Our marine group needs a tethered underwater exploration vehicle for surveying lake beds and harbour floors in 3D. It works in fresh and salt water, down to 150 m. It has to hover, turn on the spot, and move sideways and up or down, and it should make one knot ahead. A pair of cameras set 300 mm apart, which is what our mapping software expects, must look anywhere from straight down through ahead to straight up, with light on what they see. The full sweep should take 30 seconds at most, and the two cameras must stay in line with each other.

It also carries our other instruments: a velocity log that looks down (90 mm body, 120 mm head, 137 mm long), a scanning sonar (48 mm across, 110 mm tall) that needs a free horizon, a forward camera, an acoustic modem and a gyro. The 6 mm fibre tether is for data only, so power is on board, for at least four hours of survey. The tether will snag, so allow a 300 N pull from any side. If power fails, the vehicle must come up by itself. We want to charge it without opening anything watertight, and stop the motors from outside.

Two people carry it through a 900 mm doorway and put it in a van bay 1,250 mm long, so keep it under 65 kg. A crane puts it in the water; design the lift for 800 N. We build one a year, in a research workshop with good machines. It's a premium instrument: reliability comes before price, but money spent on things we use once is wasted. You choose how it's made and who supplies what.

## Design

## What 150 m, a snag and a crane ask for

150 m of water is 15 bar, or 1.5 MPa. The other cases are 300 N on the tether, 800 N on the hook, and drag at one knot (0.514 m/s). For drag I take the fairing's full rectangle, 0.576 x 0.270 = 0.156 m2, at a coefficient of 1.2: 0.5 x 1,000 x 0.156 x 1.2 x 0.514² = 25 N.

## Two hulls, because the cameras stand 300 apart

| Choice | Taken | Alternative | Why it loses |
|---|---|---|---|
| Dry room | two tubes, 200 across, at 300 centres | one tube of equal volume, 270 bore | Heave ducts 103 across no longer fit between hulls. Ahead and astern they add 206 to 1,100, over the 1,250 limit; beside its middle they control roll, not pitch |
| Camera tilt | a sealed head round each camera | cameras turning in clear hemispheres | Looking straight up or down, half the picture meets the hemisphere's rim |
| Tilt drive | a motor in each head, heads linked | one motor for both | About 6.4 N m of friction at depth against 10 N m |
| Bow | removable covers | always open | Lamps and heads are exposed in transport |

The velocity log's 90 body hangs in the 100 gap between the hulls, with 5 to spare each side.

Each hull is 500 long with a 4.5 wall. Hoop stress is 1.5 x 100 / 4.5 = 33 MPa, against a guaranteed 65 for 5052 softened by the welds; the peak at the cross tubes' 40 mm holes has still to be worked out. Buckling is further off: the usual short-tube formula, with t/D = 0.023 and L/D = 2.56, gives about 59 bar, four times the rating. Two 50 mm cross tubes are coped and welded between the hulls and carry cables. End faces and seal bores are cut after welding, so weld pull doesn't reach the seals. Water presses each cap home with 1.5 x π x 95.5² = 43 kN, so the V-band clamps only hold caps on at the surface.

## Turning the heads against the water

The journal's 28 mm seal track gives an end thrust of 1.5 x π x 14² = 924 N. A plain washer of 19 mm mean radius carries it, not the ball bearings. At a friction of 0.15 that is 2.6 N m; the loaded seal adds about 0.6.

| Tilt stage | Value |
|---|---|
| Gear motor output | 2 N m |
| Pinion to wheel | 18 : 90 teeth, module 0.8 |
| Torque per head | 2 x 5 = 10 N m, against about 3.2 needed |
| Tooth force | 2 / 0.0072 = 278 N |
| Speed | 7.2 deg/s, so 180 degrees in 25 s |

A bronze bush carries the pinion's far end and keeps most of the tooth force off the gearbox. The link tube joins the heads and carries both lamps. Its right end is clamped tight. Its left end sits in a sprung liner, so it can creep endwise as the caps give at depth, but can't move across. Slip rings keep the leads from twisting. There is no brake; gearing and seal friction hold the angle.

## Five thrusters

The bought 150 W pods give 34 N each. Two for surge give 68 N against 25 N of drag, and at 690 apart 34 x 0.69 = 23 N m of yaw. Two heave pods between the hulls also control pitch. One sway pod sits in a cross tunnel at the stern. It pushes 430 behind the hulls' middle, so it also yaws the vehicle by up to 34 x 0.43 = 15 N m, which the surge pair must hold. Roll is passive: the centre of buoyancy is an estimated 13 above the centre of mass.

## Where the pulls go

The hook pulls on two eyes on the 6 mm centre deck. At the 24 mm cable hole the moment is 27 N m on a section of 72 x 6² / 6 = 432 mm3, so 62 MPa, against 160 for 5052-H32. The deck's bolts run down into the lower ribs, which lift the hulls.

The tether shackles to a lug welded on the left hull. A sideways 300 N can act at the shackle's bow, 74 above the weld: 22.2 N m / 300 mm3 = 74 MPa. Annealed 5052 typically yields at 90, but only 65 is guaranteed, so the lug must go from 6 to 8 thick: 533 mm3 and 42 MPa. Only the tether's slack enters the fairing.

## Power, cables and stopping

Two packs hold 2 x 29.6 V x 27 Ah = 1.6 kWh. The instruments, lamps and computers take at most 2 x 4 A x 29.6 V = 237 W. One knot takes about 67 W, scaling pod power with thrust to the power 1.5. That gives 5.3 h; over four hours, about 95 W is left for heave, sway and ageing packs.

A shorting plug in each rear cap switches its pack on, and the charger uses the same socket. A magnetic switch on the left cap cuts all seven motors. Apart from the lamps' leads, which leave the heads, wet cables leave through the rear caps. Both caps are drilled alike, so a steel plug closes the one port that the right cap doesn't need. Inside, cables from the heads and the other hull loop back at the stern, so a rack draws out 200 before they are unplugged.

## Making one a year

No part justifies a mould, except the fairing's simple forming tools.

| Pieces | Material | Process and what it asks |
|---|---|---|
| Hull and cross tubes, lug | 5052 | machined, cut, welded; sealing faces cut last |
| Caps, locking rings, heads, arms, link, lamp holder, thruster brackets | 6061-T6 | turned and milled; hard-coated or anodised where wet, except the link tube, which is bare |
| Journal | stainless 316 | turned |
| Tilt wheel, pinion | C45, 42CrMo4 | turned, hobbed, nickel-plated |
| Decks, boom, stern brackets, rack feet, plates | 5052 | laser cut, bent where needed |
| Guard | 6061-T4 tube | bent |
| Ribs | HDPE | cut from 15 sheet |
| Shells, bow covers | ASA, 3 wall | formed with 3 degree draft, then routed |
| Heave ducts, tunnel and its mouths, spiders, propellers, laps, camera filler, tabs | PA12 | printed |
| Side ducts | acrylic tube | sawn, drilled |
| Floats | rigid foam | routed |
| Trim weights | stainless 316 | laser cut |
| Rack discs | acetal | milled |
| Circuit boards | FR4 | etched, soldered |
| Shell pads, window gaskets | EPDM, NBR | cut from sheet |

Pods, gear motors, slip rings, bearings, seals, clamps, glass, lamps, batteries, computers, instruments and connectors are bought.

## Putting it together, and getting back in

Weld and machine the hulls and bond on their locking rings, then build each head on its front cap and each rack on its rear cap. Push in caps and racks and close the clamps. Lay in the link from below, then fit boom, ribs, thrusters, floats, trim weights and shells. The bow covers go on last, with four screws each. To draw a rack, both shells, the tether and the tunnel come off; the front caps stay shut.

## Against the brief

| Target | Verdict |
|---|---|
| 150 m | To be tested in a pressure vessel; the tube's hoop stress is 33 MPa against 65 at the welds, without the peak at the cross tubes' holes |
| Hover, turn, sideways, vertical | Met by the thruster layout; control to be tested |
| One knot | Met on paper for the vehicle alone: 68 N against 25 N; with the tether's drag, to be tested |
| Cameras 300 apart | Met |
| In line with each other | To be tested at depth |
| Sweep within 30 s | Met: 25 s |
| View and light from down to up | Missed in part. With covers on, the cameras have a clear view only at about 0 to 10 degrees. With them off, an estimated 86% of the picture and 51% of the lamps' field stay clear at the worst angle, 135 degrees. The sensor boom and the instruments on it must move out of that field; where to has to be worked out, and it may cost length |
| Instruments | Met as drawn. There is no aerial: even a thin one would cross the sonar's horizon astern, and the brief doesn't ask for one; that gives up radio at the surface. Wherever the boom goes, the sonar must keep its horizon and the forward camera its view ahead |
| Four hours | Met on paper for the vehicle alone: 5.3 h; with the tether's drag, to be tested |
| Tether, 300 N | Missed at the lug as drawn: 74 MPa against 65; it must be 8 thick. Weld and hull wall to be tested at depth |
| Comes up without power | To be tested in water: an estimated 0.44 kg light with dry hulls, which is a thin margin. Missed if power fails with more than about 0.4 litres leaked in |
| Fresh and salt water | Met by trim as drawn: seats take 34 more weights, and seawater needs about 18; to be worked out again with the boom moved and the drop weight on. Each cap has a zinc anode; whether these also protect hulls and heads is to be tested |
| Charging, outside stop | Met |
| 900 doorway | Met: 799. Handholds for two people aren't in the model yet, and must be added at bow and stern |
| 1,250 bay | Met as drawn: 1,100, which leaves 150 for moving the boom |
| Under 65 kg | 58 kg estimated, 60 with seawater's trim weights, without the drop weight and its foam; to be weighed |
| Lift, 800 N | Met in the deck: 62 MPa against 160; the plastic ribs to be tested under load |
| Cost | Not costed |

The trade-off I accept: reaching a rack takes both shells off.

Two more points stay open. Eight screws come out before a dive that uses the tilt; the buyer must be asked whether that suits. The sealant in the cross tubes stops a leak, but isn't rated for full depth, so one flooded hull could flood the other: a cable seal rated for 150 m must replace it.

There is no drop weight, so a leak of more than about 0.4 litres needs the heave thrusters to bring the vehicle up. One must be added that lets go when power fails in the water; its size, and the foam to float it, have to be worked out within the 65 kg. The model below still lacks this weight, the handholds and the rated cable seals, and has the lug 6 thick and the boom in its old place; all of these hold up its release.

design.py (build123d, millimetres) builds the pieces and their assembly, and ends with product, the parts list, where each made piece names the folder of its shop programs. Its other words: bodies: what moves as one, the first standing still; joins: how the copies of a body hold; joints: a tree, each at 0 in the pose drawn; couples: gears, screws, belts and cables; cables: drawn only; order: each copy with the way it comes from, and how far; show: about six seconds of the product at work; in_place: wound, tied or threaded where it sits; yearly: how many are made in a year; spec: the ratings, loads, sizes and flows of such a product; drives: what moves each axis; balances: it walks, flies, swims or balances. Part 1 of 5:

FILE: design.py
"""A hovering survey vehicle: two pressure hulls with tilting stereo heads and five thrusters in a free-flooding fairing."""

import functools
import math

from build123d import *


# Heights count from the fairing's seam, y from the tilt axis, aft.
SEAM_Z = 137.8
BASELINE = 300
HULL_X = BASELINE / 2
PITCH = {2: 0.4, 3: 0.5, 4: 0.7, 5: 0.8, 6: 1, 8: 1.25, 10: 1.5}
CLEAR = {2: 2.4, 3: 3.4, 4: 4.5, 5: 5.5, 6: 6.6, 8: 9}
COUNTERBORE_M3, DOWEL_D, EDGE_BREAK = 6.4, 3, 0.3
UP, DOWN, AFT, AHEAD, RIGHT, LEFT = (0, 0, 1), (0, 0, -1), (0, 1, 0), (0, -1, 0), (1, 0, 0), (-1, 0, 0)
BOTH = (-1, 1)


def ring_of(radius, count, first=0, z=0):
    """Points evenly round the z axis."""
    return [(radius * math.cos(a), radius * math.sin(a), z) for k in range(count) for a in [math.radians(first + 360 * k / count)]]


# ---- Pressure hulls. A profile lists radius and z; a third number is the radius of the arc that leads to the point.
HULL_R, HULL_WALL, HULL_FRONT, HULL_LENGTH = 100, 4.5, 120, 500  # between its caps the tube buckles at four times the rated 15 bar
HULL_REAR, HULL_MID, SEAL_BORE_R = HULL_FRONT + HULL_LENGTH, HULL_FRONT + HULL_LENGTH / 2, HULL_R - HULL_WALL
SEAL_BORE_DEPTH, SEAL_LEAD, RING_SEAT_R, RING_LENGTH = 30, 1.2, 99.5, 20  # end faces, seal bores 191 H7 and ring seats are cut in line after welding
_end = HULL_LENGTH / 2
_tube_end = [(HULL_R, _end - RING_LENGTH), (RING_SEAT_R, _end - RING_LENGTH), (RING_SEAT_R, _end - 0.5), (RING_SEAT_R - 0.5, _end),
             (SEAL_BORE_R + SEAL_LEAD, _end), (SEAL_BORE_R, _end - SEAL_LEAD / math.tan(math.radians(30)))]
HULL_TUBE = _tube_end + [(r, -z) for r, z in _tube_end[::-1]]
CROSS_D, CROSS_WALL, CROSS_OFFSET, CROSS_END = 50, 5, 95, 55  # coped to both hulls, so that it sits on them all round and sets their spacing
CROSS_BORE = CROSS_D - 2 * CROSS_WALL
CROSS_YS = [HULL_MID + s * CROSS_OFFSET for s in BOTH]
LUG_Y, LUG_ANGLE, LUG_THICK, LUG_FOOT, LUG_HEEL = 560, 45, 6, 50, 6  # welded low on the left hull; it takes the tether's pull from any side
LUG_EYE, LUG_EYE_R, LUG_HOLE = 147, 11, 7  # the eye stands outside the fairing
SHACKLE_D, SHACKLE_JAW, SHACKLE_LEG = 6, 12, 21
FLANGE_R, NECK_R, FLANGE_RIM, FLANGE_ROOT = 108, 103, 4, 5.8  # 20 degree flanges for a V-band clamp 216
LOCKING_RING = [(RING_SEAT_R + 0.1, 0), (FLANGE_R, 0), (FLANGE_R, FLANGE_RIM), (NECK_R, FLANGE_ROOT), (NECK_R, RING_LENGTH - 1), (NECK_R - 1, RING_LENGTH),
                (RING_SEAT_R + 0.6, RING_LENGTH), (RING_SEAT_R + 0.1, RING_LENGTH - 0.5)]
CAP_PIN, CAP_PIN_DEPTH, PIN_SLOT, PIN_SLOT_DEPTH = (101.3, 0, 0), 4, DOWEL_D + 0.05, 2.5  # clocks a cap in its locking ring
PRY_R, PRY_WIDE, PRY_DEPTH = 102, 14, 1.5  # notches in the locking ring, to lever a cap out
SPIGOT_R, SPIGOT_LENGTH = SEAL_BORE_R - 0.05, 22
CAP_SEAL_BORE, CAP_RING_BORE, CAP_CORD, CAP_GROOVE_WIDTH, CAP_GROOVES = 186, 185.5, 3, 4, (-9, -17)  # lower flank of each groove
_cap_rim = [(SPIGOT_R - 0.8, -SPIGOT_LENGTH), (SPIGOT_R, 2 - SPIGOT_LENGTH), (SPIGOT_R, 0), (FLANGE_R, 0), (FLANGE_R, FLANGE_RIM), (NECK_R, FLANGE_ROOT), (NECK_R, 7.5)]
FRONT_CAP_THICK, FRONT_CAP_FLOOR, FRONT_CAP_SKIN = 14, -8, 6  # ribbed inside: at 150 m the arm's seat slopes less than 0.1 degree
FRONT_CAP = [(0, -SPIGOT_LENGTH), *_cap_rim, (92, FRONT_CAP_THICK, -20), (0, FRONT_CAP_THICK)]
CELL_R, CELL_CORNER, CAP_RIB, CAP_RIB_XS, CAP_RIB_Y, BOOM_LAND = 89, 6.5, 6, (-42, 0, 42), 31, 69  # the floor stays thick under the arm and the boom's screws
CAP_FACE = HULL_FRONT - FRONT_CAP_THICK
PORT_FACE, PORT_WALL, BOSS_FACE, BOSS_R = 30, 8, 36, 39
REAR_CAP = [(84, -SPIGOT_LENGTH), *_cap_rim, (68, PORT_FACE, -60), (BOSS_R, PORT_FACE), (BOSS_R, BOSS_FACE - 1), (BOSS_R - 1, BOSS_FACE), (0, BOSS_FACE),
            (0, PORT_FACE - PORT_WALL), (66, PORT_FACE - PORT_WALL), (84, 14, 35)]
PORT_D, PORT_R, PORT_ANGLES = 13, 54, (9, 63, 117, 171, 204, 237, 270, 303, 336)  # for 1/2-20 UNF bulkhead fittings, with finger room round the top two
PORT_RING = [ring_of(PORT_R, 1, angle)[0] for angle in PORT_ANGLES]  # x inboard and height
PORTS = [(x, -z, PORT_FACE) for x, z, _ in PORT_RING]
PLUG_WAY = 24  # a hole that a wet cable's moulded plug passes
PORT_INSIDE, PORT_OUTSIDE = 18, 50  # how far a connector reaches from the cap's face
STERN_HOLES, STERN_ANODE = [(sx * 7, sy * 13, BOSS_FACE) for sx in BOTH for sy in BOTH], (0, -33, BOSS_FACE)  # the anode has a screw of its own
RACK_RING = [ring_of(88.5, 1, angle)[0][:2] for angle in (6, -36)]  # x and height of a rack foot's screws
RACK_HOLES = [(s * x, -z, -SPIGOT_LENGTH) for s in BOTH for x, z in RACK_RING]
PROBE_R, PROBE_THREAD, PROBE_SIZE = 87.5, 8.5, (14, 8, 3)  # a leak probe at each end of a hull reaches to 1 above the bottom of the bore
CAP_PROBE = (0, PROBE_R, -SPIGOT_LENGTH)

# ---- Camera heads, about their own axes: z inboard from the camera's middle, x toward the window.
DRUM_R, DRUM_BORE_R, DRUM_IN, DRUM_OUT, DRUM_FLAT, DRUM_FLAT_HALF = 70, 62, 46, -52, 71, 45
DRUM_BORE = [(DRUM_BORE_R + 0.7, DRUM_IN), (DRUM_BORE_R, DRUM_IN - 2), (DRUM_BORE_R, DRUM_OUT + 2), (DRUM_BORE_R + 0.7, DRUM_OUT)]
COVER_BOLT_R, COVER_FLANGE, COVER_SPIGOT_R = 66, 6, DRUM_BORE_R - 0.04
COVER_SEAL_BORE, COVER_RING_BORE, CORD, GROOVE_WIDTH, GROOVE_DEPTH = 120.7, 120, 2, 2.7, 1.5
JACK_HOLES = ring_of(COVER_BOLT_R, 2)  # M4: two of its own screws jack a cover off
HEAD_VALVE_D, DOME_CROWN, DOME_FLOOR = 10, -75.5, -71  # each head has its own vacuum port and relief valve
HUB_GROOVE, DOME_GROOVE = 39, -47.7  # lower flanks
GLASS_D, GLASS_THICK, GLASS_SEAT, GLASS_POCKET, APERTURE, GLASS_SEAL_BORE = 70, 10, 67, 70.3, 52, 58
WINDOW_BOLT_R, WINDOW_RING_THICK, WINDOW_LIP = 40, 9.5, 3
_recess = WINDOW_RING_THICK - WINDOW_LIP
WINDOW_RING = [(GLASS_POCKET / 2, 0), (45, 0), (45, WINDOW_RING_THICK - 1), (44, WINDOW_RING_THICK), (31, WINDOW_RING_THICK), (29, _recess + 0.6), (29, _recess), (GLASS_POCKET / 2, _recess)]
WINDOW_HOLES = ring_of(WINDOW_BOLT_R, 8, 22.5, WINDOW_RING_THICK)
DRUM_WINDOW_HOLES = [(DRUM_FLAT, y, -x) for x, y, _ in WINDOW_HOLES]
GASKET_D, GASKET_BORE, GASKET_THICK = 70, 59, 0.5
HOLDER_FACE, HOLDER_THICK, HOLDER_R = 28, 4, 60.5
HOLDER_BACK = HOLDER_FACE - HOLDER_THICK
BEARING_BORE, BEARING_D, BEARING_WIDTH, BEARING_START = 25, 37, 7, 47  # two bearings 6805, seats 37 H7 and 25 k6
BEARING_END = BEARING_START + 2 * BEARING_WIDTH
CLIP_GROOVE_D, CLIP_GROOVE_WIDTH, CLIP_LUG = 39, 1.6, 5.5  # DIN 472 37
CLIP_GROOVE = BEARING_START - CLIP_GROOVE_WIDTH - 0.1  # the clip has more end play than the thrust washer, so neither it nor the balls bear the water's 930 N
TRACK_D, GLIDE_GROOVE_D, GLIDE_WIDTH, GLIDE_GROOVES = 28, 35.5, 3.2, (63.6, 68.8, 74)  # rotary glide rings to ISO 7425-2
JOURNAL_FLANGE, THRUST_BORE, THRUST_D, THRUST_THICK, THRUST_PLAY = 80, 28.3, 48, 1, 0.05  # plain thrust washer between hub and journal
HUB_CEILING, HUB_FLAT, HUB_END = 44, 60, JOURNAL_FLANGE - THRUST_THICK - THRUST_PLAY
HUB_POCKET, HUB_POCKET_DEPTH, HUB_SOLID = (24, 50), 9, (-68, 112)  # lightening between two radii; solid between two angles, at lamp lead, link foot and pinion bush
HUB_COVER = [(53, HOLDER_FACE), (61, HOLDER_FACE), (COVER_SPIGOT_R, HOLDER_FACE + 2), (COVER_SPIGOT_R, DRUM_IN), (DRUM_R, DRUM_IN), (DRUM_R, DRUM_IN + COVER_FLANGE - 0.4),
             (DRUM_R - 0.4, DRUM_IN + COVER_FLANGE), (61, DRUM_IN + COVER_FLANGE), (54, HUB_FLAT, -14), (28, HUB_FLAT), (28, HUB_END - 0.5), (27.5, HUB_END),
             (14.6, HUB_END), (14.1, HUB_END - 0.8), (14.1, BEARING_END + 1), (16, BEARING_END + 1), (16, BEARING_END), (BEARING_D / 2, BEARING_END),
             (BEARING_D / 2, HUB_CEILING + 0.5), (BEARING_D / 2 + 0.3, HUB_CEILING), (53, HUB_CEILING)]
DOME_COVER = [(57, -41), (61, -41), (COVER_SPIGOT_R, -43), (COVER_SPIGOT_R, DRUM_OUT), (DRUM_R, DRUM_OUT), (DRUM_R, DRUM_OUT - COVER_FLANGE + 0.4),
              (DRUM_R - 0.4, DRUM_OUT - COVER_FLANGE), (61, DRUM_OUT - COVER_FLANGE), (10, DOME_CROWN, 113), (HEAD_VALVE_D / 2 + 0.1, DOME_CROWN),
              (HEAD_VALVE_D / 2 + 0.1, DOME_FLOOR), (13, DOME_FLOOR), (57, -55.5, -100)]
SCREW_THREAD, WINDOW_THREAD, WHEEL_THREAD, HOLDER_THREAD, FOOT_THREAD, WHEEL_DOWEL_DEPTH, HOLDER_DOWEL_DEPTH = 11.5, 6.5, 8, 7, 9.5, 5, 6
HOLDER_HOLES, HOLDER_DOWELS = ring_of(57, 3, 30, HOLDER_FACE), ring_of(57, 3, 90, HOLDER_FACE)[1:]
JOURNAL_END, ARM_NEAR, PILOT_D, PILOT_LENGTH, PASSAGE_D, JOURNAL_BOLT_R = 41.3, 87, 18, 3, 11, 20
SLIP_BORE, SLIP_FLOOR, SLIP_LENGTH, SLIP_ROTOR_D, SLIP_ROTOR_END, SLIP_COLLAR = 12.5, 70, 28, 10, 36, 52  # a capsule slip ring in the journal, so that no cable twists
_seat = (BEARING_BORE + 0.01) / 2
JOURNAL = [(SLIP_BORE / 2 + 0.3, JOURNAL_END), (_seat - 0.4, JOURNAL_END), (_seat, JOURNAL_END + 0.7), (_seat, BEARING_END), (13.6, BEARING_END), (TRACK_D / 2, BEARING_END + 1.5),
           (TRACK_D / 2, JOURNAL_FLANGE), (25.5, JOURNAL_FLANGE), (26, JOURNAL_FLANGE + 0.5), (26, ARM_NEAR - 0.5), (25.5, ARM_NEAR), (PILOT_D / 2 - 0.02, ARM_NEAR),
           (PILOT_D / 2 - 0.02, ARM_NEAR + PILOT_LENGTH - 0.5), (PILOT_D / 2 - 0.5, ARM_NEAR + PILOT_LENGTH), (PASSAGE_D / 2 + 0.5, ARM_NEAR + PILOT_LENGTH),
           (PASSAGE_D / 2, ARM_NEAR + PILOT_LENGTH - 0.5), (PASSAGE_D / 2, SLIP_FLOOR), (SLIP_BORE / 2, SLIP_FLOOR), (SLIP_BORE / 2, JOURNAL_END + 0.3)]
JOURNAL_SEAL_BORE = 22
MODULE, PINION_TEETH, WHEEL_TEETH, BACKLASH, GEAR_START, GEAR_END = 0.8, 18, 90, 0.06, 35, 43  # the 5:1 stage
MOTOR_Y = MODULE * (PINION_TEETH + WHEEL_TEETH) / 2
WHEEL_WEB, WHEEL_BOLT_R, WHEEL_HUB_R = 41, 9.5, 13.6  # the hub passes inside the circlip's lugs
_tip, _pilot = MODULE * (WHEEL_TEETH + 2) / 2, (BEARING_BORE + 0.04) / 2
TILT_WHEEL = [(PASSAGE_D / 2, GEAR_START), (_tip, GEAR_START), (_tip, GEAR_END), (WHEEL_HUB_R, GEAR_END), (WHEEL_HUB_R, BEARING_START), (_pilot + 0.3, BEARING_START),
              (_pilot, BEARING_START - 0.3), (_pilot, WHEEL_WEB), (PASSAGE_D / 2, WHEEL_WEB)]
WHEEL_DOWEL = ring_of(WHEEL_BOLT_R, 1, 45)[0][:2]
MOTOR_D, MOTOR_LENGTH, MOTOR_PILOT, MOTOR_SHAFT, MOTOR_SHAFT_FLAT, MOTOR_SHAFT_LENGTH = 22, 78, 10, 4, 1.5, 16
MOTOR_HOLES = ring_of(8.5, 3, 30)
PINION_START, PINION_HUB_R, SET_SCREW_Z = 29, 5.5, 32
BUSH_BORE, BUSH_D, BUSH_LENGTH = 6, 8, 6  # carries the pinion's far end, and keeps the tooth force off the gearbox
PINION_END = HUB_CEILING + BUSH_LENGTH
_tip, _spigot = MODULE * (PINION_TEETH + 2) / 2, (BUSH_BORE - 0.04) / 2
TILT_PINION = [(MOTOR_SHAFT / 2 + 0.01, PINION_START), (PINION_HUB_R - 0.3, PINION_START), (PINION_HUB_R, PINION_START + 0.3), (PINION_HUB_R, GEAR_START),
               (_tip, GEAR_START), (_tip, GEAR_END), (_spigot, GEAR_END), (_spigot, PINION_END - 0.4), (_spigot - 0.4, PINION_END), (MOTOR_SHAFT / 2 + 0.01, PINION_END)]
CAMERA_BACK, CAMERA_FRONT, CAMERA_WIDE, CAMERA_SIDE, LENS_D, LENS_LENGTH = -42, 20, 44, 18, 46, 44
CAMERA_HOLES, CAMERA_BOSS_D = [(x, s * 15) for x in (-30, 10) for s in BOTH], 9
HOLDER_SLOT, HOLDER_WINDOW, HOLDER_WINDOW_D = (-46, 4, 13), (17, -44), 14  # cable ways: from, to, width
HALL_AT, HALL_HOLES, REFLEX_AT, HEAD_PROBE = (0, -25.5), [(s * 7, -27) for s in BOTH], (-18, -27), (36, 40)
HEAD_BOARD_SIZE, HEAD_BOARD_Y, HEAD_SPACER, BOARD_THICK, BOARD_CORNER = (68, 75), -6, 50, 1.6, 3
HEAD_BOARD_HOLES = [(sx * 29.5, sy * 33) for sx in BOTH for sy in BOTH]
HEAD_PLUGS = {"supply": (-26, 0), "motor": (0, 27), "lamp": (15, -31), "hall": (-1, -31), "reflex": (-16, -31), "camera": (-26, -18), "leak": (27, -14)}
HEAD_BOARD_Z = HOLDER_BACK - HEAD_SPACER

# ---- Link between the heads, and the lamps
# Both ends of the tube lie in split clamps without play, which keeps the cameras in register. The right one is drawn tight. The left one presses a slit liner
# onto the tube through wave washers, with about 400 N: there the tube creeps endwise as the caps give at depth, but can't move across.
LINK_OFFSET, LINK_D, LINK_WALL, LINK_SEAT_D, LINER_BORE, LINER_LENGTH = 41, 22, 4, 20, 18, 15
FOOT_THICK, FOOT_INNER, FOOT_R, FOOT_EAR, FOOT_PILOT_D, FOOT_PILOT_LENGTH = 8, 28.5, 53.5, (37, 32.5), 9, 2  # it swings under the boom
FOOT_HOLES, FOOT_TOP = [(LINK_OFFSET, s * 27) for s in BOTH], HUB_FLAT + FOOT_THICK
CRADLE_HALF, CRADLE_LENGTH, CRADLE_SPLIT, LINK_CAP_LENGTH, LINK_CAP_SEAT, WAVE_WASHER_D = 22.5, 18, 1, 17, 46, 9
CRADLE_SCREWS = [(s * 16.5, FOOT_TOP + CRADLE_LENGTH / 2) for s in BOTH]  # y, z
LINK_DOWEL, LINK_DOWEL_DEPTH, LINK_SLOT, LINK_SLOT_DEPTH = (33, 0, FOOT_TOP), 5, DOWEL_D + 0.1, 4.5  # clocks the lamps, in the tube's right end
LINK_LENGTH, LINK_SEAT_LENGTH = BASELINE - 2 * FOOT_TOP - 3, CRADLE_LENGTH
LAMP_LEAD, PENETRATOR_D, PENETRATOR_LENGTH = ring_of(44, 1, -55, HUB_FLAT)[0], 10, 12  # the lamp's lead is moulded to a penetrator in the hub cover and to a wet plug
LAMP_SOCKET_D, LAMP_SOCKET_LENGTH, LAMP_PLUG_END = 12, 7, 36
LAMP_D, LAMP_Y, LAMP_FRONT, LAMP_BACK = 50, 39, -66, 18  # close together, to swing inside the fairing
LAMP_HOLDER_BORE = LINK_D + 0.2
LAMP_HOLDER_WIDE, LAMP_HOLDER_HALF, LAMP_EAR_END, LAMP_EAR_WIDE, LAMP_SCREW_Y, LAMP_SLIT = 56, 18, 77, 18, 71, 2

# ---- Tilt arms: x inboard from the hull's axis
ARM_FAR, ARM_EYE_R, ARM_EYE_BACK, ARM_SHANK_HALF, ARM_FOOT_THICK, ARM_SLANT, ARM_KNEE, ARM_FILLET = 116, 27, 26, 12, 12, 20, 106, 6.5
ARM_MOUTH = ARM_KNEE - CAP_FACE * math.tan(math.radians(ARM_SLANT))
ARM_SPOT_D, ARM_SPOT_DEPTH = 12, 3  # a spot face square to the slanted passage starts its drill; it lies inside the foot's O-ring
ARM_FOOT = CAP_FACE - ARM_FOOT_THICK
ARM_PLAN = [(ARM_NEAR, -ARM_EYE_R), (ARM_FAR, -ARM_EYE_R), (ARM_FAR, 20), (88, ARM_FOOT), (88, CAP_FACE), (47, CAP_FACE), (47, ARM_FOOT), (59, ARM_FOOT), (76, 48), (ARM_NEAR, 29)]
ARM_BOLTS = [(x, s * 19) for x in (52, 80) for s in BOTH]  # x, z
ARM_DOWELS, ARM_DOWEL_DEPTH = [(66, s * 21) for s in BOTH], 5  # x, z
ARM_SEAL_BORE, BUNG_D, BUNG_SEAT, BUNG_SQUEEZE = 18, 16, 12, 1.5  # the split bung goes round the leads from inside the cap, last of all, and a plate squeezes it
CAP_LEADS, BUNG_PLATE, BUNG_NECK_D, BUNG_NECK, BUNG_SCREW_Y = 2.7, (22, 42), 11.5, 7, 14  # the bung's neck lines the plate's hole
STOP_PIN, STOP_PIN_D, STOP_PIN_DEPTH = (100, 18), 8, 8  # the link meets the pins 4 degrees beyond each limit
BOOM_BOLTS = [(12, 77), (34, 77)]  # x, z on the front caps; one of the lower pair takes the anode
ANODE_D, ANODE_THICK = 22, 8

# ---- Sensor boom, front camera, sonar and acoustic transducers
SHEET, SHEET_BEND = 4, 4
BOOM_SHEET, BOOM_BEND, BOOM_TOP, BOOM_TAB_TOP, BOOM_TAB = 6, 9, 61, 86, (84, 148)  # bears a hand's 200 N on the sonar or camera
BOOM_PLAN = [(92, -137), (98, -82), (78, -62), (78, 30), (104, 62), (BOOM_TAB[1], 62)]  # right half
BOOM_GAP = [(32, 88), (32, -88)]  # the lamps swing through it
EYE_X, EYE_D, EYE_FRONT, EYE_LENGTH, EYE_RING_D = -62, 64, -158, 88, 35
EYE_Z = BOOM_TOP + EYE_D / 2 - 3
EYE_HOLES = [(EYE_X, y) for y in (-128, -88)]
SONAR_AT, SONAR_D, SONAR_HEIGHT, SONAR_BOOT = (74, -108), 48, 110, 17
SONAR_HOLES = [(SONAR_AT[0] + x, SONAR_AT[1] + y) for x, y, _ in ring_of(15, 3, 90)]
BEACON_AT, MODEM_AT = (EYE_X, -30), (70, -32)  # behind camera and sonar, proud of the fairing and ahead of hulls and floats
BEACON_D, MODEM_D, TRANSDUCER_HEIGHT, TRANSDUCER_EAR = 32, 40, 66, 5
TRANSDUCER_HOLES = [(x, y + s * (d / 2 + 5)) for (x, y), d in ((BEACON_AT, BEACON_D), (MODEM_AT, MODEM_D)) for s in BOTH]

# ---- Ribs and centre deck
RIB_THICK, RIB_YS, RIB_GAP, RIB_R, LOBE_X = 15, (215, 510), 1, 128, 153  # front face of each
RIB_SEAT, RIB_NOTCH, RIB_LUG, RIB_CREST, RIB_FILLET = 40, 42, 254, 130.3, 3.5
RIB_FLAT, RIB_FLAT_ANGLE, RIB_THREAD = 125.5, 38, 22  # a flat under the fairing's valley
RIB_BOLT_XS, RIB_GUARD_HOLE, RIB_DUCT_HOLE = (28, 263), (246, 69), (12, 22)
RIB_BRACKET_HOLES = [(x, 20) for x in (256, 273)]  # one each side of the rib bolt
DECK_THICK, DECK_END_WIDE, DECK_WIDE = 6, 80, 96
DECK_TOP = RIB_SEAT + DECK_THICK
DVL_HOLES = [(sx * 22, HULL_MID + sy * 22) for sx in BOTH for sy in BOTH]
LIFT_YS, LIFT_POST, LIFT_OPENING = (275, 435), 30, (90, 80, 20)  # the eyes stand just under the hump, in openings for a hook and fingers
GUARD_D, GUARD_WALL, GUARD_BEND, GUARD_Y = 12, 2.5, 30, 641  # it runs round under the rear caps, inside the fairing
GUARD_CORNERS = [(120.5, 63), (118.5, 84), (117.5, 104), (117.5, 124), (117.5, 144)]  # radius and angle about a hull's axis

# ---- Floats of closed-cell PVC foam, 200 kg/m3, and trim weights; all. None is in the cameras' view, and none goes with the fairing.
# Trimmed as drawn, for fresh water, the vehicle floats level and 0.44 kg light, its centre of buoyancy 13 above its centre of mass. A weight is 88 g in water.
# The four seats lie fore and aft of that centre on both sides, so weight, pitch and roll are set apart: from all ten off to 34 more. Seawater takes 18 more, 12 of them in front.
FLOAT_THICK, FLOAT_R, FLOAT_STEP_R, FLOAT_STEP_ANGLE, FLOAT_INBOARD, FLOAT_FILLET = 70, 122, 112, 40, (55, 50), 8.5
FLOAT_Y, FLOAT_FOOT = 144, 29  # front face of the four ahead of the ribs; their outboard legs end short of the thruster brackets
SADDLE_THICK, SADDLE_R, SADDLE_SKIRT, SADDLE_GROOVE = 65, 126, -70, (249, 71)  # four slabs make one block on each hull; it is strapped on, and lifts off the brackets' screws
SADDLE_YS = [HULL_MID + k * SADDLE_THICK for k in range(-2, 2)]
STRAP_YS, STRAP_WIDE, STRAP_THICK, BUCKLE = [HULL_MID + s * 55 for s in BOTH], 15, 1.2, (6, 22, 20)
NOSE_FLOAT_AT, NOSE_FLOAT_R, NOSE_FLOAT_THICK, NOSE_FLOAT_INBOARD, NOSE_FLOAT_STEP = (150, 4), 114, 33, 106, (151, 52)  # on the front caps, behind the heads
TRIM_RADII, TRIM_HALF_ANGLE, TRIM_THICK, TRIM_CORNER, TRIM_LEAN = (102, 127), 32, 4, 4, 10  # arcs under the hulls, leaning outboard
TRIM_STUD_R, TRIM_STUD_ANGLE, TRIM_STUD, JAM_NUT = sum(TRIM_RADII) / 2, 20, 70, 2.5  # two studs in a lower rib make a seat for up to eleven
TRIM_STACKS = (2, 1, 4, 3)  # front left, front right, rear left, rear right

# ---- Thrusters, about their own axes: z = 0 at the pod's tail, the propeller below it.
POD_D, POD_LENGTH, POD_GLAND_Z, POD_GLAND_END, POD_BOSS_D = 50, 140, 120, 36, 16
POD_HOLES = ring_of(18, 4, 45)
PROP_FRONT, PROP_BACK, PROP_HUB_D, PROP_PITCH, SHAFT_D = -12, -32, 20, 55, 6
DRIVE_PIN_D, DRIVE_PIN_LENGTH, DRIVE_PIN_Z, HUB_WASHER = 2, 16, PROP_FRONT - 2, 1.6  # a cross pin in a slot of the hub carries the torque
BLADE = [(7, 16, 4.4), (14, 24, 3.6), (23, 33, 2.8), (33, 36, 2.2), (41, 27, 1.8), (46.5, 9, 1.6)]  # radius, chord, thickness
DUCT_BORE_R, DUCT_R, DUCT_BACK, SPIDER_R, SPIDER_BACK, SPIDER_FRONT, SPOKES, SPOKE_THICK = 49, 51.5, -36, 27.5, -5, 12, 6, 2.6
SURGE_X, SURGE_Y, SURGE_Z = 345, 318, -25  # y
SIDE_SPOKE_THICK = 4.2  # these spokes carry the long duct
SIDE_DUCT_WALL, SIDE_DUCT_ENDS, SPOKE_Z, SPOKE_BOSS_D, SPOKE_PILOT, SPOKE_PILOT_DEPTH = 3, (-149, 96), 2.5, 6.5, 2.2, 8
BRACKET_THICK, BRACKET_RING_R, BRACKET_FILLET, BRACKET_SLIT, BRACKET_SLIT_END, BRACKET_SCREW_X, BRACKET_JAW = 12, 31, 3.2, 3, 290, 305, -35
BRACKET_HEEL, BACKING_EDGE, BACKING_HALF = 251, 280, 28  # the rib is clamped between the bracket's foot and a plate
BRACKET_FRAME = [(BRACKET_HEEL, -28), (282, -28), (282, SURGE_Z + BRACKET_SLIT / 2), (296, SURGE_Z + BRACKET_SLIT / 2), (296, BRACKET_JAW), (SURGE_X, BRACKET_JAW), (329, 0), (329, 27), (BRACKET_HEEL, 27)]
BRACKET_WINDOW = (303, -3, 34, 22, 7)  # x, z, width, height, corner
HEAVE_REACH, HEAVE_Z, HEAVE_EAR, HEAVE_PAD, HEAVE_SADDLE_R = 55, -58, 52, 10, 113
HEAVE_TOP, HEAVE_CHEEK, HEAVE_OUTLET = 108, 37, 116  # two cheeks lead the jet up between the hulls, to a hole that takes its spread
HEAVE_NOTCH = (34.5, 54)  # half width and depth: it blunts the edges of the hulls' saddles to a land of over 1
HEAVE_YS = (RIB_YS[0] - HEAVE_REACH, RIB_YS[1] + RIB_THICK + HEAVE_REACH)
TUNNEL_Y, TUNNEL_HALF, TUNNEL_FLANGE, TUNNEL_FLANGE_R, TUNNEL_BOLT_R, SWAY_X = 800, 166, 4, 64, 58, -20
INSERT_D, INSERT_LENGTH = 5, 8  # M4 heat-set inserts
STERN_FOOT, STERN_HALF, STERN_TOE, TETHER_Y, TETHER_SLOT = HULL_REAR + BOSS_FACE, 21, -15, 716, 7

# ---- Racks: x from the hull's axis, all
RACK_R, RACK_FLAT, RACK_LEAD, RACK_DISC = SEAL_BORE_R - 0.3, 91, 1.5, 10  # the front disc rides in the bore; its flats clear the welds' pull
RACK_WINDOW_R, RACK_WINDOW_HALF, RACK_BAR = 80, 70, (-32, 2)
RACK_WAY = (81, -11, 20)  # x, z and width of the notches that pass over the cables along the wall
RACK_FOOT_THICK, RACK_FOOT_R, RACK_FOOT_INNER, RACK_FOOT_ZS = 8, 94.5, 66, (-58, 16)
RACK_REAR = HULL_REAR - SPIGOT_LENGTH - RACK_FOOT_THICK
RACK_FRONT, RACK_HALF, RACK_SHEET, RACK_FLANGE = 162, 80, 2, 40  # the deck is a channel; tabs at the ends of its flanges are screwed to the feet
RACK_TAB, RACK_TAB_TOP, RACK_TAB_HOLES = 17, -6, [(74.5, z) for z in (-12, -34)]
RACK_LIP_HALF, RACK_LIP, RACK_LIP_HOLES = 60, 28, [(s * 45, -20) for s in BOTH]
RACK_WINDOWS, CLINCH_D = [(270, 56, 112), (528, 90, 66)], 4.2  # y, width, length
BATTERY_R, BATTERY_DEEP, BATTERY_YS, BATTERY_FOOT = 93, 90, (355, 582), (14, 46, 9)  # it hangs low on four feet, with air between it and the deck
BATTERY_HOLES = [(sx * 72, y - sy * BATTERY_FOOT[1] / 2) for sx in BOTH for sy, y in zip(BOTH, BATTERY_YS)]
POWER_BOARD_SIZE, POWER_BOARD_Y, POWER_BOARD_Z = (130, 100), 528, 10
POWER_BOARD_HOLES = [(sx * 60, sy * 45) for sx in BOTH for sy in BOTH]
MAIN_FUSE, MAIN_FUSE_PEG = (40, 8), 2.4
POWER_PLUGS = {"battery": (46, 24), "thruster 1": (-44, 40), "thruster 2": (-18, 40), "thruster 3": (8, 40), "head": (-44, -43), "computer": (-22, -43),
               "link": (38, 43), "wet 1": (-9, -43), "wet 2": (1, -43), "wet 3": (11, -43), "boxes": (21, -43), "front leak": (34, -43), "rear leak": (44, -43),
               "stop": (-56, 8), "sensors": (-56, -14)}
BOXES = {"Computer": (270, 124, 136, 56), "Ethernet switch": (364, 96, 36, 28), "Fibre converter": (406, 84, 34, 22), "Acoustic electronics": (450, 100, 42, 34),
         "Fibre-optic gyro": (384, 76, 76, 70), "Attitude unit": (450, 58, 44, 22)}  # y, width, length, height
BOX_EAR, BOX_EAR_THICK, COMPUTER_FIN = 5, 3, 10
FAN_SIZE, FAN_THICK, FAN_HOLES = 80, 15, [(sx * 35.75, sy * 35.75) for sx in BOTH for sy in BOTH]  # on the computer's fins; it drives the air along the hull's wall
COUPLER_X, COUPLER_SCREW_Y, COUPLER_YS, COUPLER_WIDE, COUPLER_HIGH = 73, 466, (474, 508), 14, 16  # where the Ethernet cables from the other hull and from the head are unplugged

SKIN, SEAM_GAP, SKIRT, SHELL_DRAFT, LOBE_R = 3, 1.5, 8, 3, 135
# y, half width, x of the lobe's crest, lobe height and valley depth above the seam, the same below it
FAIRING = [
    (-185, 124, 120, 5, 0, 5, 0),
    (-183, 142, 122, 20, 0, 16, 0),
    (-177, 161, 125, 37, 1, 29, 1),
    (-166, 180, 129, 54, 3, 42, 3),
    (-150, 197, 133, 69, 7, 53, 5),
    (-128, 213, 138, 83, 12, 64, 8),
    (-102, 226, 142, 94, 17, 74, 11),
    (-72, 237, 146, 103, 21, 83, 14),
    (-38, 247, 148, 111, 25, 92, 18),
    (0, 256, 150, 117, 28, 100, 21),
    (40, 264, 151, 122, 31, 108, 25),
    (80, 271, 152, 126, 33, 116, 29),
    (120, 278, 153, 130, 34, 124, 33),
    (160, 284, 153, 133, 35, 130, 36),
    (205, 288, 153, 135, 36, 135, 39),
    (250, 288, 153, 135, 36, 135, 39),
    (310, 288, 153, 135, 36, 135, 39),
    (370, 288, 153, 135, 36, 135, 39),
    (430, 288, 153, 135, 36, 135, 39),
    (485, 288, 153, 135, 36, 135, 39),
    (535, 288, 153, 135, 36, 135, 39),
    (585, 287, 153, 134, 35, 134, 37),
    (635, 284, 152, 131, 33, 131, 34),
    (685, 277, 150, 123, 28, 123, 28),
    (730, 267, 147, 113, 22, 113, 22),
    (772, 254, 143, 100, 16, 100, 16),
    (810, 238, 138, 86, 10, 86, 10),
    (843, 219, 133, 71, 6, 71, 6),
    (871, 198, 128, 55, 3, 55, 3),
    (893, 175, 123, 39, 1, 39, 1),
    (906, 153, 119, 25, 0, 25, 0),
    (913, 132, 116, 12, 0, 12, 0),
    (915, 119, 115, 4, 0, 4, 0),
]
LOBE_ANGLES = (0, 12, 27, 43, 59, 75, 90)
VALLEY = [(0.84, 0.06), (0.7, 0.24), (0.58, 0.52), (0.48, 0.84), (0.38, 1), (0.26, 0.86), (0.13, 0.62), (0, 0.52)]  # shares of the crest's x and of the valley's depth
SHELL_SCREWS = [(s * LOBE_X, y + RIB_THICK / 2) for y in RIB_YS for s in BOTH]
SHELL_SEAT, SHELL_SEAT_D, SHELL_PAD_D, SHELL_PAD_THICK = 134.5, 13, 15, 2
SHELL_VENTS, VENT_D = [(s * LOBE_X, HULL_MID + k * 24) for s in BOTH for k in (-1, 0, 1)], 8
SHELL_NOTCH, NOTCH_TOP, NOTCH_BOTTOM, TUNNEL_HOLE = (186, 218), 31, 38, 106
LUG_OPENING, TETHER_ANGLE, GROMMET_BOOT = (252, 30, 40), 65, 12  # x, width and length; where the tether's slack comes in, from the hull's bottom
HAND_HOLE_Y, HAND_HOLE = 700, (120, 100, 30)  # over each rear cap, for key plug and stop switch
LAP_HALF, LAP_HIGH, LAP_GLUE, LAP_PLAY = 165, 11, 0.1, 0.6  # nose and tail laps, bonded into the lower bow cover and shell, hold the rims in line
LAPS = {"nose": [(122, -175), (142, -172), (LAP_HALF, -163)], "tail": [(128, 903), (147, 897), (LAP_HALF, 887)]}  # inner edges, right half
BOW_Y = 54  # ahead of this joint each shell has a cover, which opens the whole arc of cameras and lamps; it lies between their view and the nose floats
BOW_TAB, BOW_TAB_R, BOW_TAB_CORNER = (30, 24, 9), 90, 3  # length, width and thickness; bonded under the shell's edge, its back a little rounder than the skin
BOW_TAB_ANGLES = {True: (-15, 77), False: (22, 77)}  # outboard of a lobe's crest, in the upper and the lower shell
BOW_SCREW, BOW_PEG, BOW_HOLE, BOW_PEG_D, BOW_PEG_HIGH = (-9, 0, 0), (9, 0, 0), 4.8, 4.5, 2.5  # on a tab: the cover's screw, and a peg that locates it in the shell
VIEW_HOLE, ARCH_CORNER, TRIM_R = 84, 22, 8.5
ARCH = [(99, 70), (88, -50), (62, -171)]  # right half in plan, from the rear edge to the brow
NOSE_SLOT, NOSE_SLOT_Z, NOSE_SLOT_Y, NOSE_SLOT_TOOL = 60, (16, 32), -182, 32
EYE_OPENING = (EYE_D + 3, -162, -68)  # width, from and to in y: the shell lifts off over the camera
EYE_FILLER_BACK, EYE_FILLER_UNDER, EYE_FILLER_PLAY = -112, 44, 0.8  # it carries the skin on under the camera, and stays on the boom
EYE_FILLER_GAP, EYE_FILLER_TOP = 36, 83  # its two cheeks end in lands, on the boom and beside the camera


# ---------------------------------------------------------------- features
def outline(points, plane=Plane.XY):
    """A sketch bounded by lines and arcs."""
    with BuildSketch(plane) as sketch:
        with BuildLine():
            for a, b in zip(points, points[1:] + points[:1]):
                if len(b) > 2:
                    RadiusArc(a[:2], b[:2], b[2])
                else:
                    Line(a[:2], b[:2])
        make_face()
    return sketch.sketch


def turn(profile, mode=Mode.ADD):
    revolve(outline(profile, Plane.XZ), Axis.Z, mode=mode)


def rod(points, d, length, way=UP, mode=Mode.ADD):
    with Locations(*[Plane(origin=p, z_dir=way) for p in points]):
        Cylinder(d / 2, length, align=(Align.CENTER, Align.CENTER, Align.MIN), mode=mode)


def block(xs, ys, zs, mode=Mode.ADD):
    with Locations(tuple(sum(span) / 2 for span in (xs, ys, zs))):
        Box(*(abs(b - a) for a, b in (xs, ys, zs)), mode=mode)


def drill(points, d, depth, way=DOWN):
    rod(points, d, depth, way, Mode.SUBTRACT)


def core_depth(d, thread):
    return thread + 2 * PITCH[d]


def tap(points, d, thread, way=DOWN):
    """Blind tapped holes, with their core holes running on."""
    drill(points, d, thread, way)
    drill(points, d - PITCH[d], core_depth(d, thread), way)


def groove(inner_d, outer_d, start, width):
    turn([(inner_d / 2, start), (outer_d / 2, start), (outer_d / 2, start + width), (inner_d / 2, start + width)], Mode.SUBTRACT)


def face_groove(point, bore, way=DOWN):
    """For an O-ring of that bore and a 2 mm cord."""
    with BuildSketch(Plane(origin=point, z_dir=way)) as ring:
        Circle((bore + CORD + GROOVE_WIDTH) / 2)
        Circle((bore + CORD - GROOVE_WIDTH) / 2, mode=Mode.SUBTRACT)
    extrude(ring.sketch, GROOVE_DEPTH, dir=way, mode=Mode.SUBTRACT)


def level(points, z):
    return [(p[0], p[1], z) for p in points]


def corners(sketch, points):
    return [min(sketch.vertices(), key=lambda v: math.dist((v.X, v.Y), p)) for p in points]


def mirrored(half):
    return half + [(-x, y) for x, y in half[::-1] if x]


def gear(teeth):
    """Involute teeth of 20 degrees, the first on the x axis."""
    pressure, pitch_r = math.radians(20), MODULE * teeth / 2
    base, tip, root = pitch_r * math.cos(pressure), pitch_r + MODULE, pitch_r - 1.25 * MODULE

    def flank(radius, middle, side):
        angle = math.acos(min(base / radius, 1))
        half = (math.pi * MODULE / 2 - BACKLASH) / (2 * pitch_r) + math.tan(pressure) - pressure - math.tan(angle) + angle
        return radius * math.cos(middle + side * half), radius * math.sin(middle + side * half)

    start, step, edges = max(base, root), 2 * math.pi / teeth, []
    for middle in (k * step for k in range(teeth)):
        for side in BOTH:
            edges.append(Edge.make_three_point_arc(*(flank(r, middle, side) for r in (start, (start + tip) / 2, tip))))
            if base > root:
                edges.append(Edge.make_line(flank(root, middle, side), flank(base, middle, side)))
        edges += [Edge.make_line(flank(tip, middle, -1), flank(tip, middle, 1)), Edge.make_line(flank(root, middle, 1), flank(root, middle + step, -1))]
    return Face(Wire.combine(edges)[0])


def cut_teeth(teeth):
    with BuildSketch(Plane.XY.offset(GEAR_START)) as gaps:
        Circle(MODULE * (teeth + 4) / 2)
        add(gear(teeth), mode=Mode.SUBTRACT)
    extrude(gaps.sketch, GEAR_END - GEAR_START, dir=UP, mode=Mode.SUBTRACT)


def bend_section(thick, radius, leg, plane):
    """A right-angled bend and its flange: it leaves a sheet that ends at the origin, 0 to thick high, and rises to leg."""
    outer = radius + thick
    return outline([(0, 0), (outer, outer, -outer), (outer, leg), (radius, leg), (radius, outer), (0, thick, radius)], plane)


# ---------------------------------------------------------------- fairing
def fairing_section(row, upper):
    """Points over one shell from rim to rim: skirt, lobe, valley, hump, valley, lobe, skirt. The lobes are round amidships and fuller toward the ends."""
    y, half, crest = row[:3]
    high, deep = row[3:5] if upper else row[5:7]
    lean, power = math.tan(math.radians(SHELL_DRAFT)), 2 / (2 + min((LOBE_R - high) / 100, 0.3))
    right = [(half + SKIRT * lean, -SKIRT)]
    for angle in map(math.radians, LOBE_ANGLES):
        across, rise = abs(math.cos(angle)) ** power, math.sin(angle) ** power
        right.append((crest + (half - crest) * across * (1 - lean * rise * across), high * rise))
    right += [(crest * share, high - deep * drop) for share, drop in VALLEY]
    return [Vector(x, y, z) for x, z in right + [(-x, z) for x, z in right[-2::-1]]]


def tangent(points, k):
    before, after = points[k] - points[max(k - 1, 0)], points[min(k + 1, len(points) - 1)] - points[k]
    return before.normalized() * after.length + after.normalized() * before.length if 0 < k < len(points) - 1 else before + after


@functools.cache
def fairing_body(upper, wall=0):
    """One shell's outer body, dome up; with a wall, the room inside it."""
    grid = [fairing_section(row, upper) for row in FAIRING]
    middle, run, sections = grid[len(grid) // 2], [0], []
    for a, b in zip(middle, middle[1:]):
        run.append(run[-1] + (b - a).length ** 0.5)
    for i, points in enumerate(grid):
        if wall and i in (0, len(grid) - 1):
            points = [p + Vector(0, -wall if i else wall, 0) for p in points]
        elif wall:
            points = [p + tangent(points, j).cross(tangent([g[j] for g in grid], i)).normalized() * wall for j, p in enumerate(points)]
        rims = [Vector(p.X, p.Y, -SKIRT - bool(wall)) for p in (points[0], points[-1])]
        sections.append(Wire([Edge.make_spline([rims[0], *points[1:-1], rims[1]], parameters=run), Edge.make_line(rims[1], rims[0])]))
    return Solid.make_loft(sections)


@functools.cache
def shell_openings(upper):
    """What the router cuts from above."""
    with BuildSketch() as plan:
        if upper:
            wide, front, back = EYE_OPENING
            with Locations((EYE_X, (front + back) / 2)):
                RectangleRounded(wide, back - front, TRIM_R)
            for point, d in ((SONAR_AT, SONAR_D + 3), (BEACON_AT, BEACON_D + 4), (MODEM_AT, MODEM_D + 4)):
                with Locations(point):
                    Circle(d / 2)
            with Locations(*[(0, y) for y in LIFT_YS]):
                RectangleRounded(*LIFT_OPENING)
            with Locations(*[(s * HULL_X, HAND_HOLE_Y) for s in BOTH]):
                RectangleRounded(*HAND_HOLE)
        else:
            Polygon(*mirrored(ARCH)[::-1], align=None)
            fillet([v for v in plan.vertices() if v.Y < ARCH[0][1] - 1], ARCH_CORNER)
            fillet([v for v in plan.vertices() if v.Y > ARCH[0][1] - 1], TRIM_R)
            with Locations(*[(s * HULL_X, 0) for s in BOTH]):
                Circle(VIEW_HOLE / 2)
            with Locations((0, HULL_MID)):  # for the velocity log
                Circle(63)
            with Locations((LUG_OPENING[0], LUG_Y)):
                RectangleRounded(*LUG_OPENING[1:], TRIM_R)
        with Locations(*[(0, y) for y in HEAVE_YS]):
            Circle(HEAVE_OUTLET / 2 if upper else DUCT_R + 2)
    return plan.sketch

@functools.cache
def shell_side_openings(upper):
    """What the router cuts from each side, as y and height: for bracket and tunnel."""
    with BuildSketch() as view:
        with Locations((sum(SHELL_NOTCH) / 2, 0)):
            RectangleRounded(SHELL_NOTCH[1] - SHELL_NOTCH[0], 2 * (NOTCH_TOP if upper else NOTCH_BOTTOM), TRIM_R)
        with Locations((TUNNEL_Y, 0)):
            Circle(TUNNEL_HOLE / 2)
    return view.sketch


@functools.cache
def tether_hole():
    """On the lower shell's skin, z outward."""
    out, up, _ = ring_of(1, 1, 90 - TETHER_ANGLE)[0]
    hits = fairing_body(False).faces().sort_by(SortBy.AREA)[-1].find_intersection_points(Axis((HULL_X, TETHER_Y, 0), (out, 0, up)))
    point, normal = max(hits, key=lambda hit: hit[0].X)
    return Plane(origin=point, z_dir=normal)


@functools.cache
def bow_seats(upper):
    """On a shell's skin, in the joint with its bow cover: z outward, x aft."""
    skin, seats = fairing_body(upper).faces().sort_by(SortBy.AREA)[-1], []
    for side in BOTH:
        for angle in BOW_TAB_ANGLES[upper]:
            up, out, _ = ring_of(1, 1, angle)[0]
            point, normal = max(skin.find_intersection_points(Axis((side * HULL_X, BOW_Y, 0), (side * out, 0, up))), key=lambda hit: hit[0].Z)
            seats.append(Plane(origin=point, x_dir=Vector(AFT) - normal * normal.Y, z_dir=normal))
    return seats


@functools.cache
def nose_slot():
    with BuildSketch() as plan:
        with Locations((0, NOSE_SLOT_Y)):
            SlotOverall(NOSE_SLOT, NOSE_SLOT_TOOL)
    return plan.sketch


SHELL_HOLES = [(SHELL_SCREWS, CLEAR[6]), (SHELL_VENTS, VENT_D)]  # drilled: places and diameter


@functools.cache
def formed_half(upper):
    """A shell and its bow cover, before they are parted."""
    with BuildPart() as trim:
        extrude(shell_openings(upper), 2 * LOBE_R, dir=UP)
        for side in BOTH:
            extrude(Plane.YZ.offset(side * 190) * shell_side_openings(upper), 110, dir=(side, 0, 0))
        if not upper:
            extrude(Plane.XY.offset(NOSE_SLOT_Z[0]) * nose_slot(), NOSE_SLOT_Z[1] - NOSE_SLOT_Z[0], dir=UP)
            rod([tether_hole().offset(SKIN).origin], PLUG_WAY, 4 * SKIN, -tether_hole().z_dir)
        for points, d in SHELL_HOLES:
            rod(level(points, 100), d, 50)
        rod(level(SHELL_SCREWS, SHELL_SEAT), SHELL_SEAT_D, 5)
        for seat in bow_seats(upper):
            rod([seat.offset(SKIN).from_local_coords(p) for p in (BOW_SCREW, BOW_PEG)], BOW_HOLE, 3 * SKIN, -seat.z_dir)
        block((-400, 400), (-300, 1000), (-50, SEAM_GAP / 2))
    with BuildPart() as part:
        add(fairing_body(upper))
        add(fairing_body(upper, SKIN), mode=Mode.SUBTRACT)
        add(trim.part, mode=Mode.SUBTRACT)
    return part.part


def shell(upper, way):
    """What lies aft or ahead of the bow joint."""
    with BuildPart() as part:
        add(formed_half(upper))
        split(bisect_by=Plane(origin=(0, BOW_Y, 0), z_dir=way).offset(SEAM_GAP / 2), keep=Keep.TOP)
    return part.part


def make_upper_shell():
    return shell(True, AFT)


def make_lower_shell():
    return shell(False, AFT)


def make_upper_bow_cover():
    return shell(True, AHEAD)


def make_lower_bow_cover():
    return shell(False, AHEAD)


def make_bow_tab():
    length, wide, thick = BOW_TAB
    with BuildPart() as part:
        with BuildSketch():
            RectangleRounded(length, wide, BOW_TAB_CORNER)
        extrude(amount=-thick)
        rod([(-length, 0, -BOW_TAB_R)], 2 * BOW_TAB_R, 2 * length, RIGHT, Mode.INTERSECT)
        rod(level([BOW_PEG], -thick / 2), BOW_PEG_D, thick / 2 + BOW_PEG_HIGH)
        chamfer(part.edges().group_by(Axis.Z)[-1], 0.5)
        drill([BOW_SCREW], INSERT_D, thick)
    return part.part


def lap(end):
    """A strip that follows the inside of both shells round one end."""
    edge = LAPS[end]
    beyond = edge[0][1] + math.copysign(20, edge[0][1])
    half = edge + [(LAP_HALF, beyond)]
    with BuildSketch() as plan:
        Polygon(*(mirrored(half) if beyond > 0 else mirrored(half)[::-1]), align=None)
    with BuildPart() as tongue:
        extrude(plan.sketch, LAP_HIGH, dir=UP)
        add(fairing_body(True, SKIN + LAP_PLAY), mode=Mode.INTERSECT)
    with BuildPart() as part:
        extrude(plan.sketch, LAP_HIGH, dir=DOWN)
        add(OVER * fairing_body(False, SKIN + LAP_GLUE), mode=Mode.INTERSECT)
        add(tongue.part)
    return part.part


def make_nose_lap():
    return lap("nose")


def make_tail_lap():
    return lap("tail")


def make_camera_filler():
    wide, front = EYE_OPENING[0] - 2 * EYE_FILLER_PLAY, EYE_OPENING[1] + EYE_FILLER_PLAY
    with BuildPart() as part:
        with BuildSketch(Plane.XY.offset(EYE_FILLER_UNDER)) as plan:
            with Locations((EYE_X, front)):
                Rectangle(wide, EYE_FILLER_BACK - front, align=(Align.CENTER, Align.MIN))
            fillet(plan.vertices().group_by(Axis.Y)[0], TRIM_R - EYE_FILLER_PLAY)
        extrude(amount=EYE_FILLER_TOP - EYE_FILLER_UNDER)
        add(fairing_body(True), mode=Mode.INTERSECT)
        drill([(EYE_X, EYE_FRONT - EYE_FILLER_PLAY, EYE_Z)], EYE_D + EYE_FILLER_PLAY, EYE_LENGTH, AFT)
        block((EYE_X - wide, EYE_X + wide), (BOOM_PLAN[0][1] - EYE_FILLER_PLAY, 0), (0, BOOM_TOP), Mode.SUBTRACT)
        block([EYE_X + s * EYE_FILLER_GAP / 2 for s in BOTH], (BOOM_PLAN[0][1] - EYE_FILLER_PLAY, 0), (0, EYE_Z), Mode.SUBTRACT)
    return part.part


def make_shell_pad():
    with BuildPart() as part:
        Cylinder(SHELL_PAD_D / 2, SHELL_PAD_THICK, align=(Align.CENTER, Align.CENTER, Align.MIN))
        drill([(0, 0, SHELL_PAD_THICK)], CLEAR[6], SHELL_PAD_THICK)
    return part.part


# ---------------------------------------------------------------- pressure body
def make_hull_tube():
    with BuildPart() as part:
        turn(HULL_TUBE)
        drill([(HULL_R, 0, s * CROSS_OFFSET) for s in BOTH], CROSS_BORE, 20, LEFT)
    return part.part


def make_cross_tube():
    with BuildPart() as part:
        Cylinder(CROSS_D / 2, 2 * CROSS_END)
        Hole(CROSS_BORE / 2)
        drill([(0, -CROSS_D, s * HULL_X) for s in BOTH], 2 * HULL_R, 2 * CROSS_D, AFT)
    return part.part


@functools.cache
def lug_outline():
    """x along the hull, y out from its axis."""
    heel = Vector(LUG_FOOT / 2, HULL_R + LUG_HEEL - LUG_EYE)
    x, y, _ = ring_of(LUG_EYE_R, 1, math.degrees(math.atan2(heel.Y, heel.X) + math.acos(LUG_EYE_R / heel.length)))[0]
    flank = [(LUG_FOOT / 2, HULL_R), (LUG_FOOT / 2, HULL_R + LUG_HEEL), (x, LUG_EYE + y)]
    return outline([*flank, (-x, LUG_EYE + y, -LUG_EYE_R), *[(-a, b) for a, b in flank[1::-1]]])


def make_tether_lug():
    with BuildPart() as part:
        extrude(lug_outline(), LUG_THICK / 2, both=True)
        drill([(0, LUG_EYE, LUG_THICK / 2)], LUG_HOLE, LUG_THICK)
    return part.part


@functools.cache
def pry_notches():
    with BuildSketch() as plan:
        with Locations(*[(0, s * (PRY_R + PRY_WIDE / 2)) for s in BOTH]):
            RectangleRounded(PRY_WIDE, PRY_WIDE, 3.5)
    return plan.sketch


def make_locking_ring():
    with BuildPart() as part:
        turn(LOCKING_RING)
        extrude(pry_notches(), PRY_DEPTH, dir=UP, mode=Mode.SUBTRACT)
        block((-2 * FLANGE_R, 2 * FLANGE_R), (-PIN_SLOT / 2, PIN_SLOT / 2), (0, PIN_SLOT_DEPTH), Mode.SUBTRACT)
    return part.part


def cap_blank(profile):
    turn(profile)
    for start in CAP_GROOVES:
        groove(CAP_SEAL_BORE, 2 * SEAL_BORE_R, start, CAP_GROOVE_WIDTH)
    dowel_holes([CAP_PIN], DOWEL_D, CAP_PIN_DEPTH, UP)


FRONT_CAP_TAPS, FRONT_THREAD, CAP_THREAD = level(ARM_BOLTS + [(x, s * z) for x, z in BOOM_BOLTS for s in BOTH], FRONT_CAP_THICK), 12, 9.5
FRONT_CAP_PASSAGE = (round(ARM_MOUTH) - 1, 0, FRONT_CAP_THICK)
BUNG_MOUTH = (FRONT_CAP_PASSAGE[0], 0, FRONT_CAP_FLOOR)
BUNG_TAPS = [(FRONT_CAP_PASSAGE[0], s * BUNG_SCREW_Y, FRONT_CAP_FLOOR) for s in BOTH]


@functools.cache
def cap_cells(deep):
    """The cells between the front cap's ribs; the deep ones run down to its skin."""
    with BuildSketch() as plan:
        Circle(CELL_R)
        with Locations(*[(x, 0) for x in CAP_RIB_XS]):
            Rectangle(CAP_RIB, 2 * FLANGE_R, mode=Mode.SUBTRACT)
        with Locations(*[(0, s * CAP_RIB_Y) for s in BOTH]):
            Rectangle(2 * FLANGE_R, CAP_RIB, mode=Mode.SUBTRACT)
        if deep:
            with Locations((CAP_RIB_XS[-1], 0)):
                Rectangle(CELL_R, 2 * CAP_RIB_Y, align=(Align.MIN, Align.CENTER), mode=Mode.SUBTRACT)
            with Locations(*[(CAP_RIB_XS[-1] / 2, s * (BOOM_LAND + CELL_R / 2)) for s in BOTH]):
                Rectangle(CAP_RIB_XS[-1], CELL_R, mode=Mode.SUBTRACT)
        fillet(plan.vertices(), CELL_CORNER)
    return plan.sketch


def make_front_cap():
    with BuildPart() as part:
        cap_blank(FRONT_CAP)
        for deep, floor in ((False, FRONT_CAP_FLOOR), (True, FRONT_CAP_THICK - FRONT_CAP_SKIN)):
            extrude(Plane.XY.offset(floor) * cap_cells(deep), floor + SPIGOT_LENGTH, dir=DOWN, mode=Mode.SUBTRACT)
        tap(FRONT_CAP_TAPS, 5, FRONT_THREAD)
        dowel_holes(level(ARM_DOWELS, FRONT_CAP_THICK), DOWEL_D, ARM_DOWEL_DEPTH, DOWN)
        drill([FRONT_CAP_PASSAGE], PASSAGE_D, FRONT_CAP_THICK - FRONT_CAP_FLOOR)
        face_groove(FRONT_CAP_PASSAGE, ARM_SEAL_BORE)
        drill([BUNG_MOUTH], BUNG_D, BUNG_SEAT, UP)
        tap(BUNG_TAPS, 4, CAP_THREAD, UP)
    return part.part


@functools.cache
def bung_plate_plan():
    with BuildSketch() as plan:
        SlotOverall(*BUNG_PLATE[::-1], rotation=90)
        Circle(BUNG_NECK_D / 2 + 0.1, mode=Mode.SUBTRACT)
        with Locations(*[(0, s * BUNG_SCREW_Y) for s in BOTH]):
            Circle(CLEAR[4] / 2, mode=Mode.SUBTRACT)
    return plan.sketch


def make_bung_plate():
    with BuildPart() as part:
        extrude(bung_plate_plan(), SHEET, dir=DOWN)
    return part.part


def make_rear_cap():
    with BuildPart() as part:
        cap_blank(REAR_CAP)
        drill(PORTS, PORT_D, PORT_WALL)
        tap([*STERN_HOLES, STERN_ANODE], 5, CAP_THREAD)
        tap(RACK_HOLES, 4, CAP_THREAD, UP)
        tap([CAP_PROBE], 3, PROBE_THREAD, UP)
    return part.part


# ---------------------------------------------------------------- tilt units
ARM_PASSAGE_WAY = (math.sin(math.radians(ARM_SLANT)), -math.cos(math.radians(ARM_SLANT)), 0)
ARM_PASSAGE_LENGTH = CAP_FACE / math.cos(math.radians(ARM_SLANT))
ARM_SPOT = Vector(ARM_MOUTH, CAP_FACE, 0) + Vector(ARM_PASSAGE_WAY) * ARM_SPOT_DEPTH
ARM_EYE_HOLES = [(ARM_NEAR, y, z) for y, z, _ in ring_of(JOURNAL_BOLT_R, 4, 45)]
ARM_FOOT_HOLES = [(x, CAP_FACE, z) for x, z in ARM_BOLTS]
ARM_DOWEL_HOLES = [(x, CAP_FACE, z) for x, z in ARM_DOWELS]
ARM_BORE_DEPTH = ARM_KNEE + PASSAGE_D / 2 - ARM_NEAR


@functools.cache
def arm_side():
    """The arm seen along the tilt axis, as y and z: eye, shank and foot."""
    upper = [(0, ARM_EYE_R), (ARM_EYE_BACK, ARM_EYE_R), (ARM_EYE_BACK, ARM_SHANK_HALF), (ARM_FOOT, ARM_SHANK_HALF), (ARM_FOOT, ARM_EYE_R), (CAP_FACE, ARM_EYE_R)]
    return outline([(0, ARM_EYE_R, ARM_EYE_R), *upper[1:], *[(y, -z) for y, z in upper[::-1]], (-ARM_EYE_R, 0, ARM_EYE_R)])


@functools.cache
def arm_plan():
    with BuildSketch() as plan:
        Polygon(*ARM_PLAN, align=None)
        fillet(corners(plan, [ARM_PLAN[k] for k in (3, 7, 9)]), ARM_FILLET)
    return plan.sketch
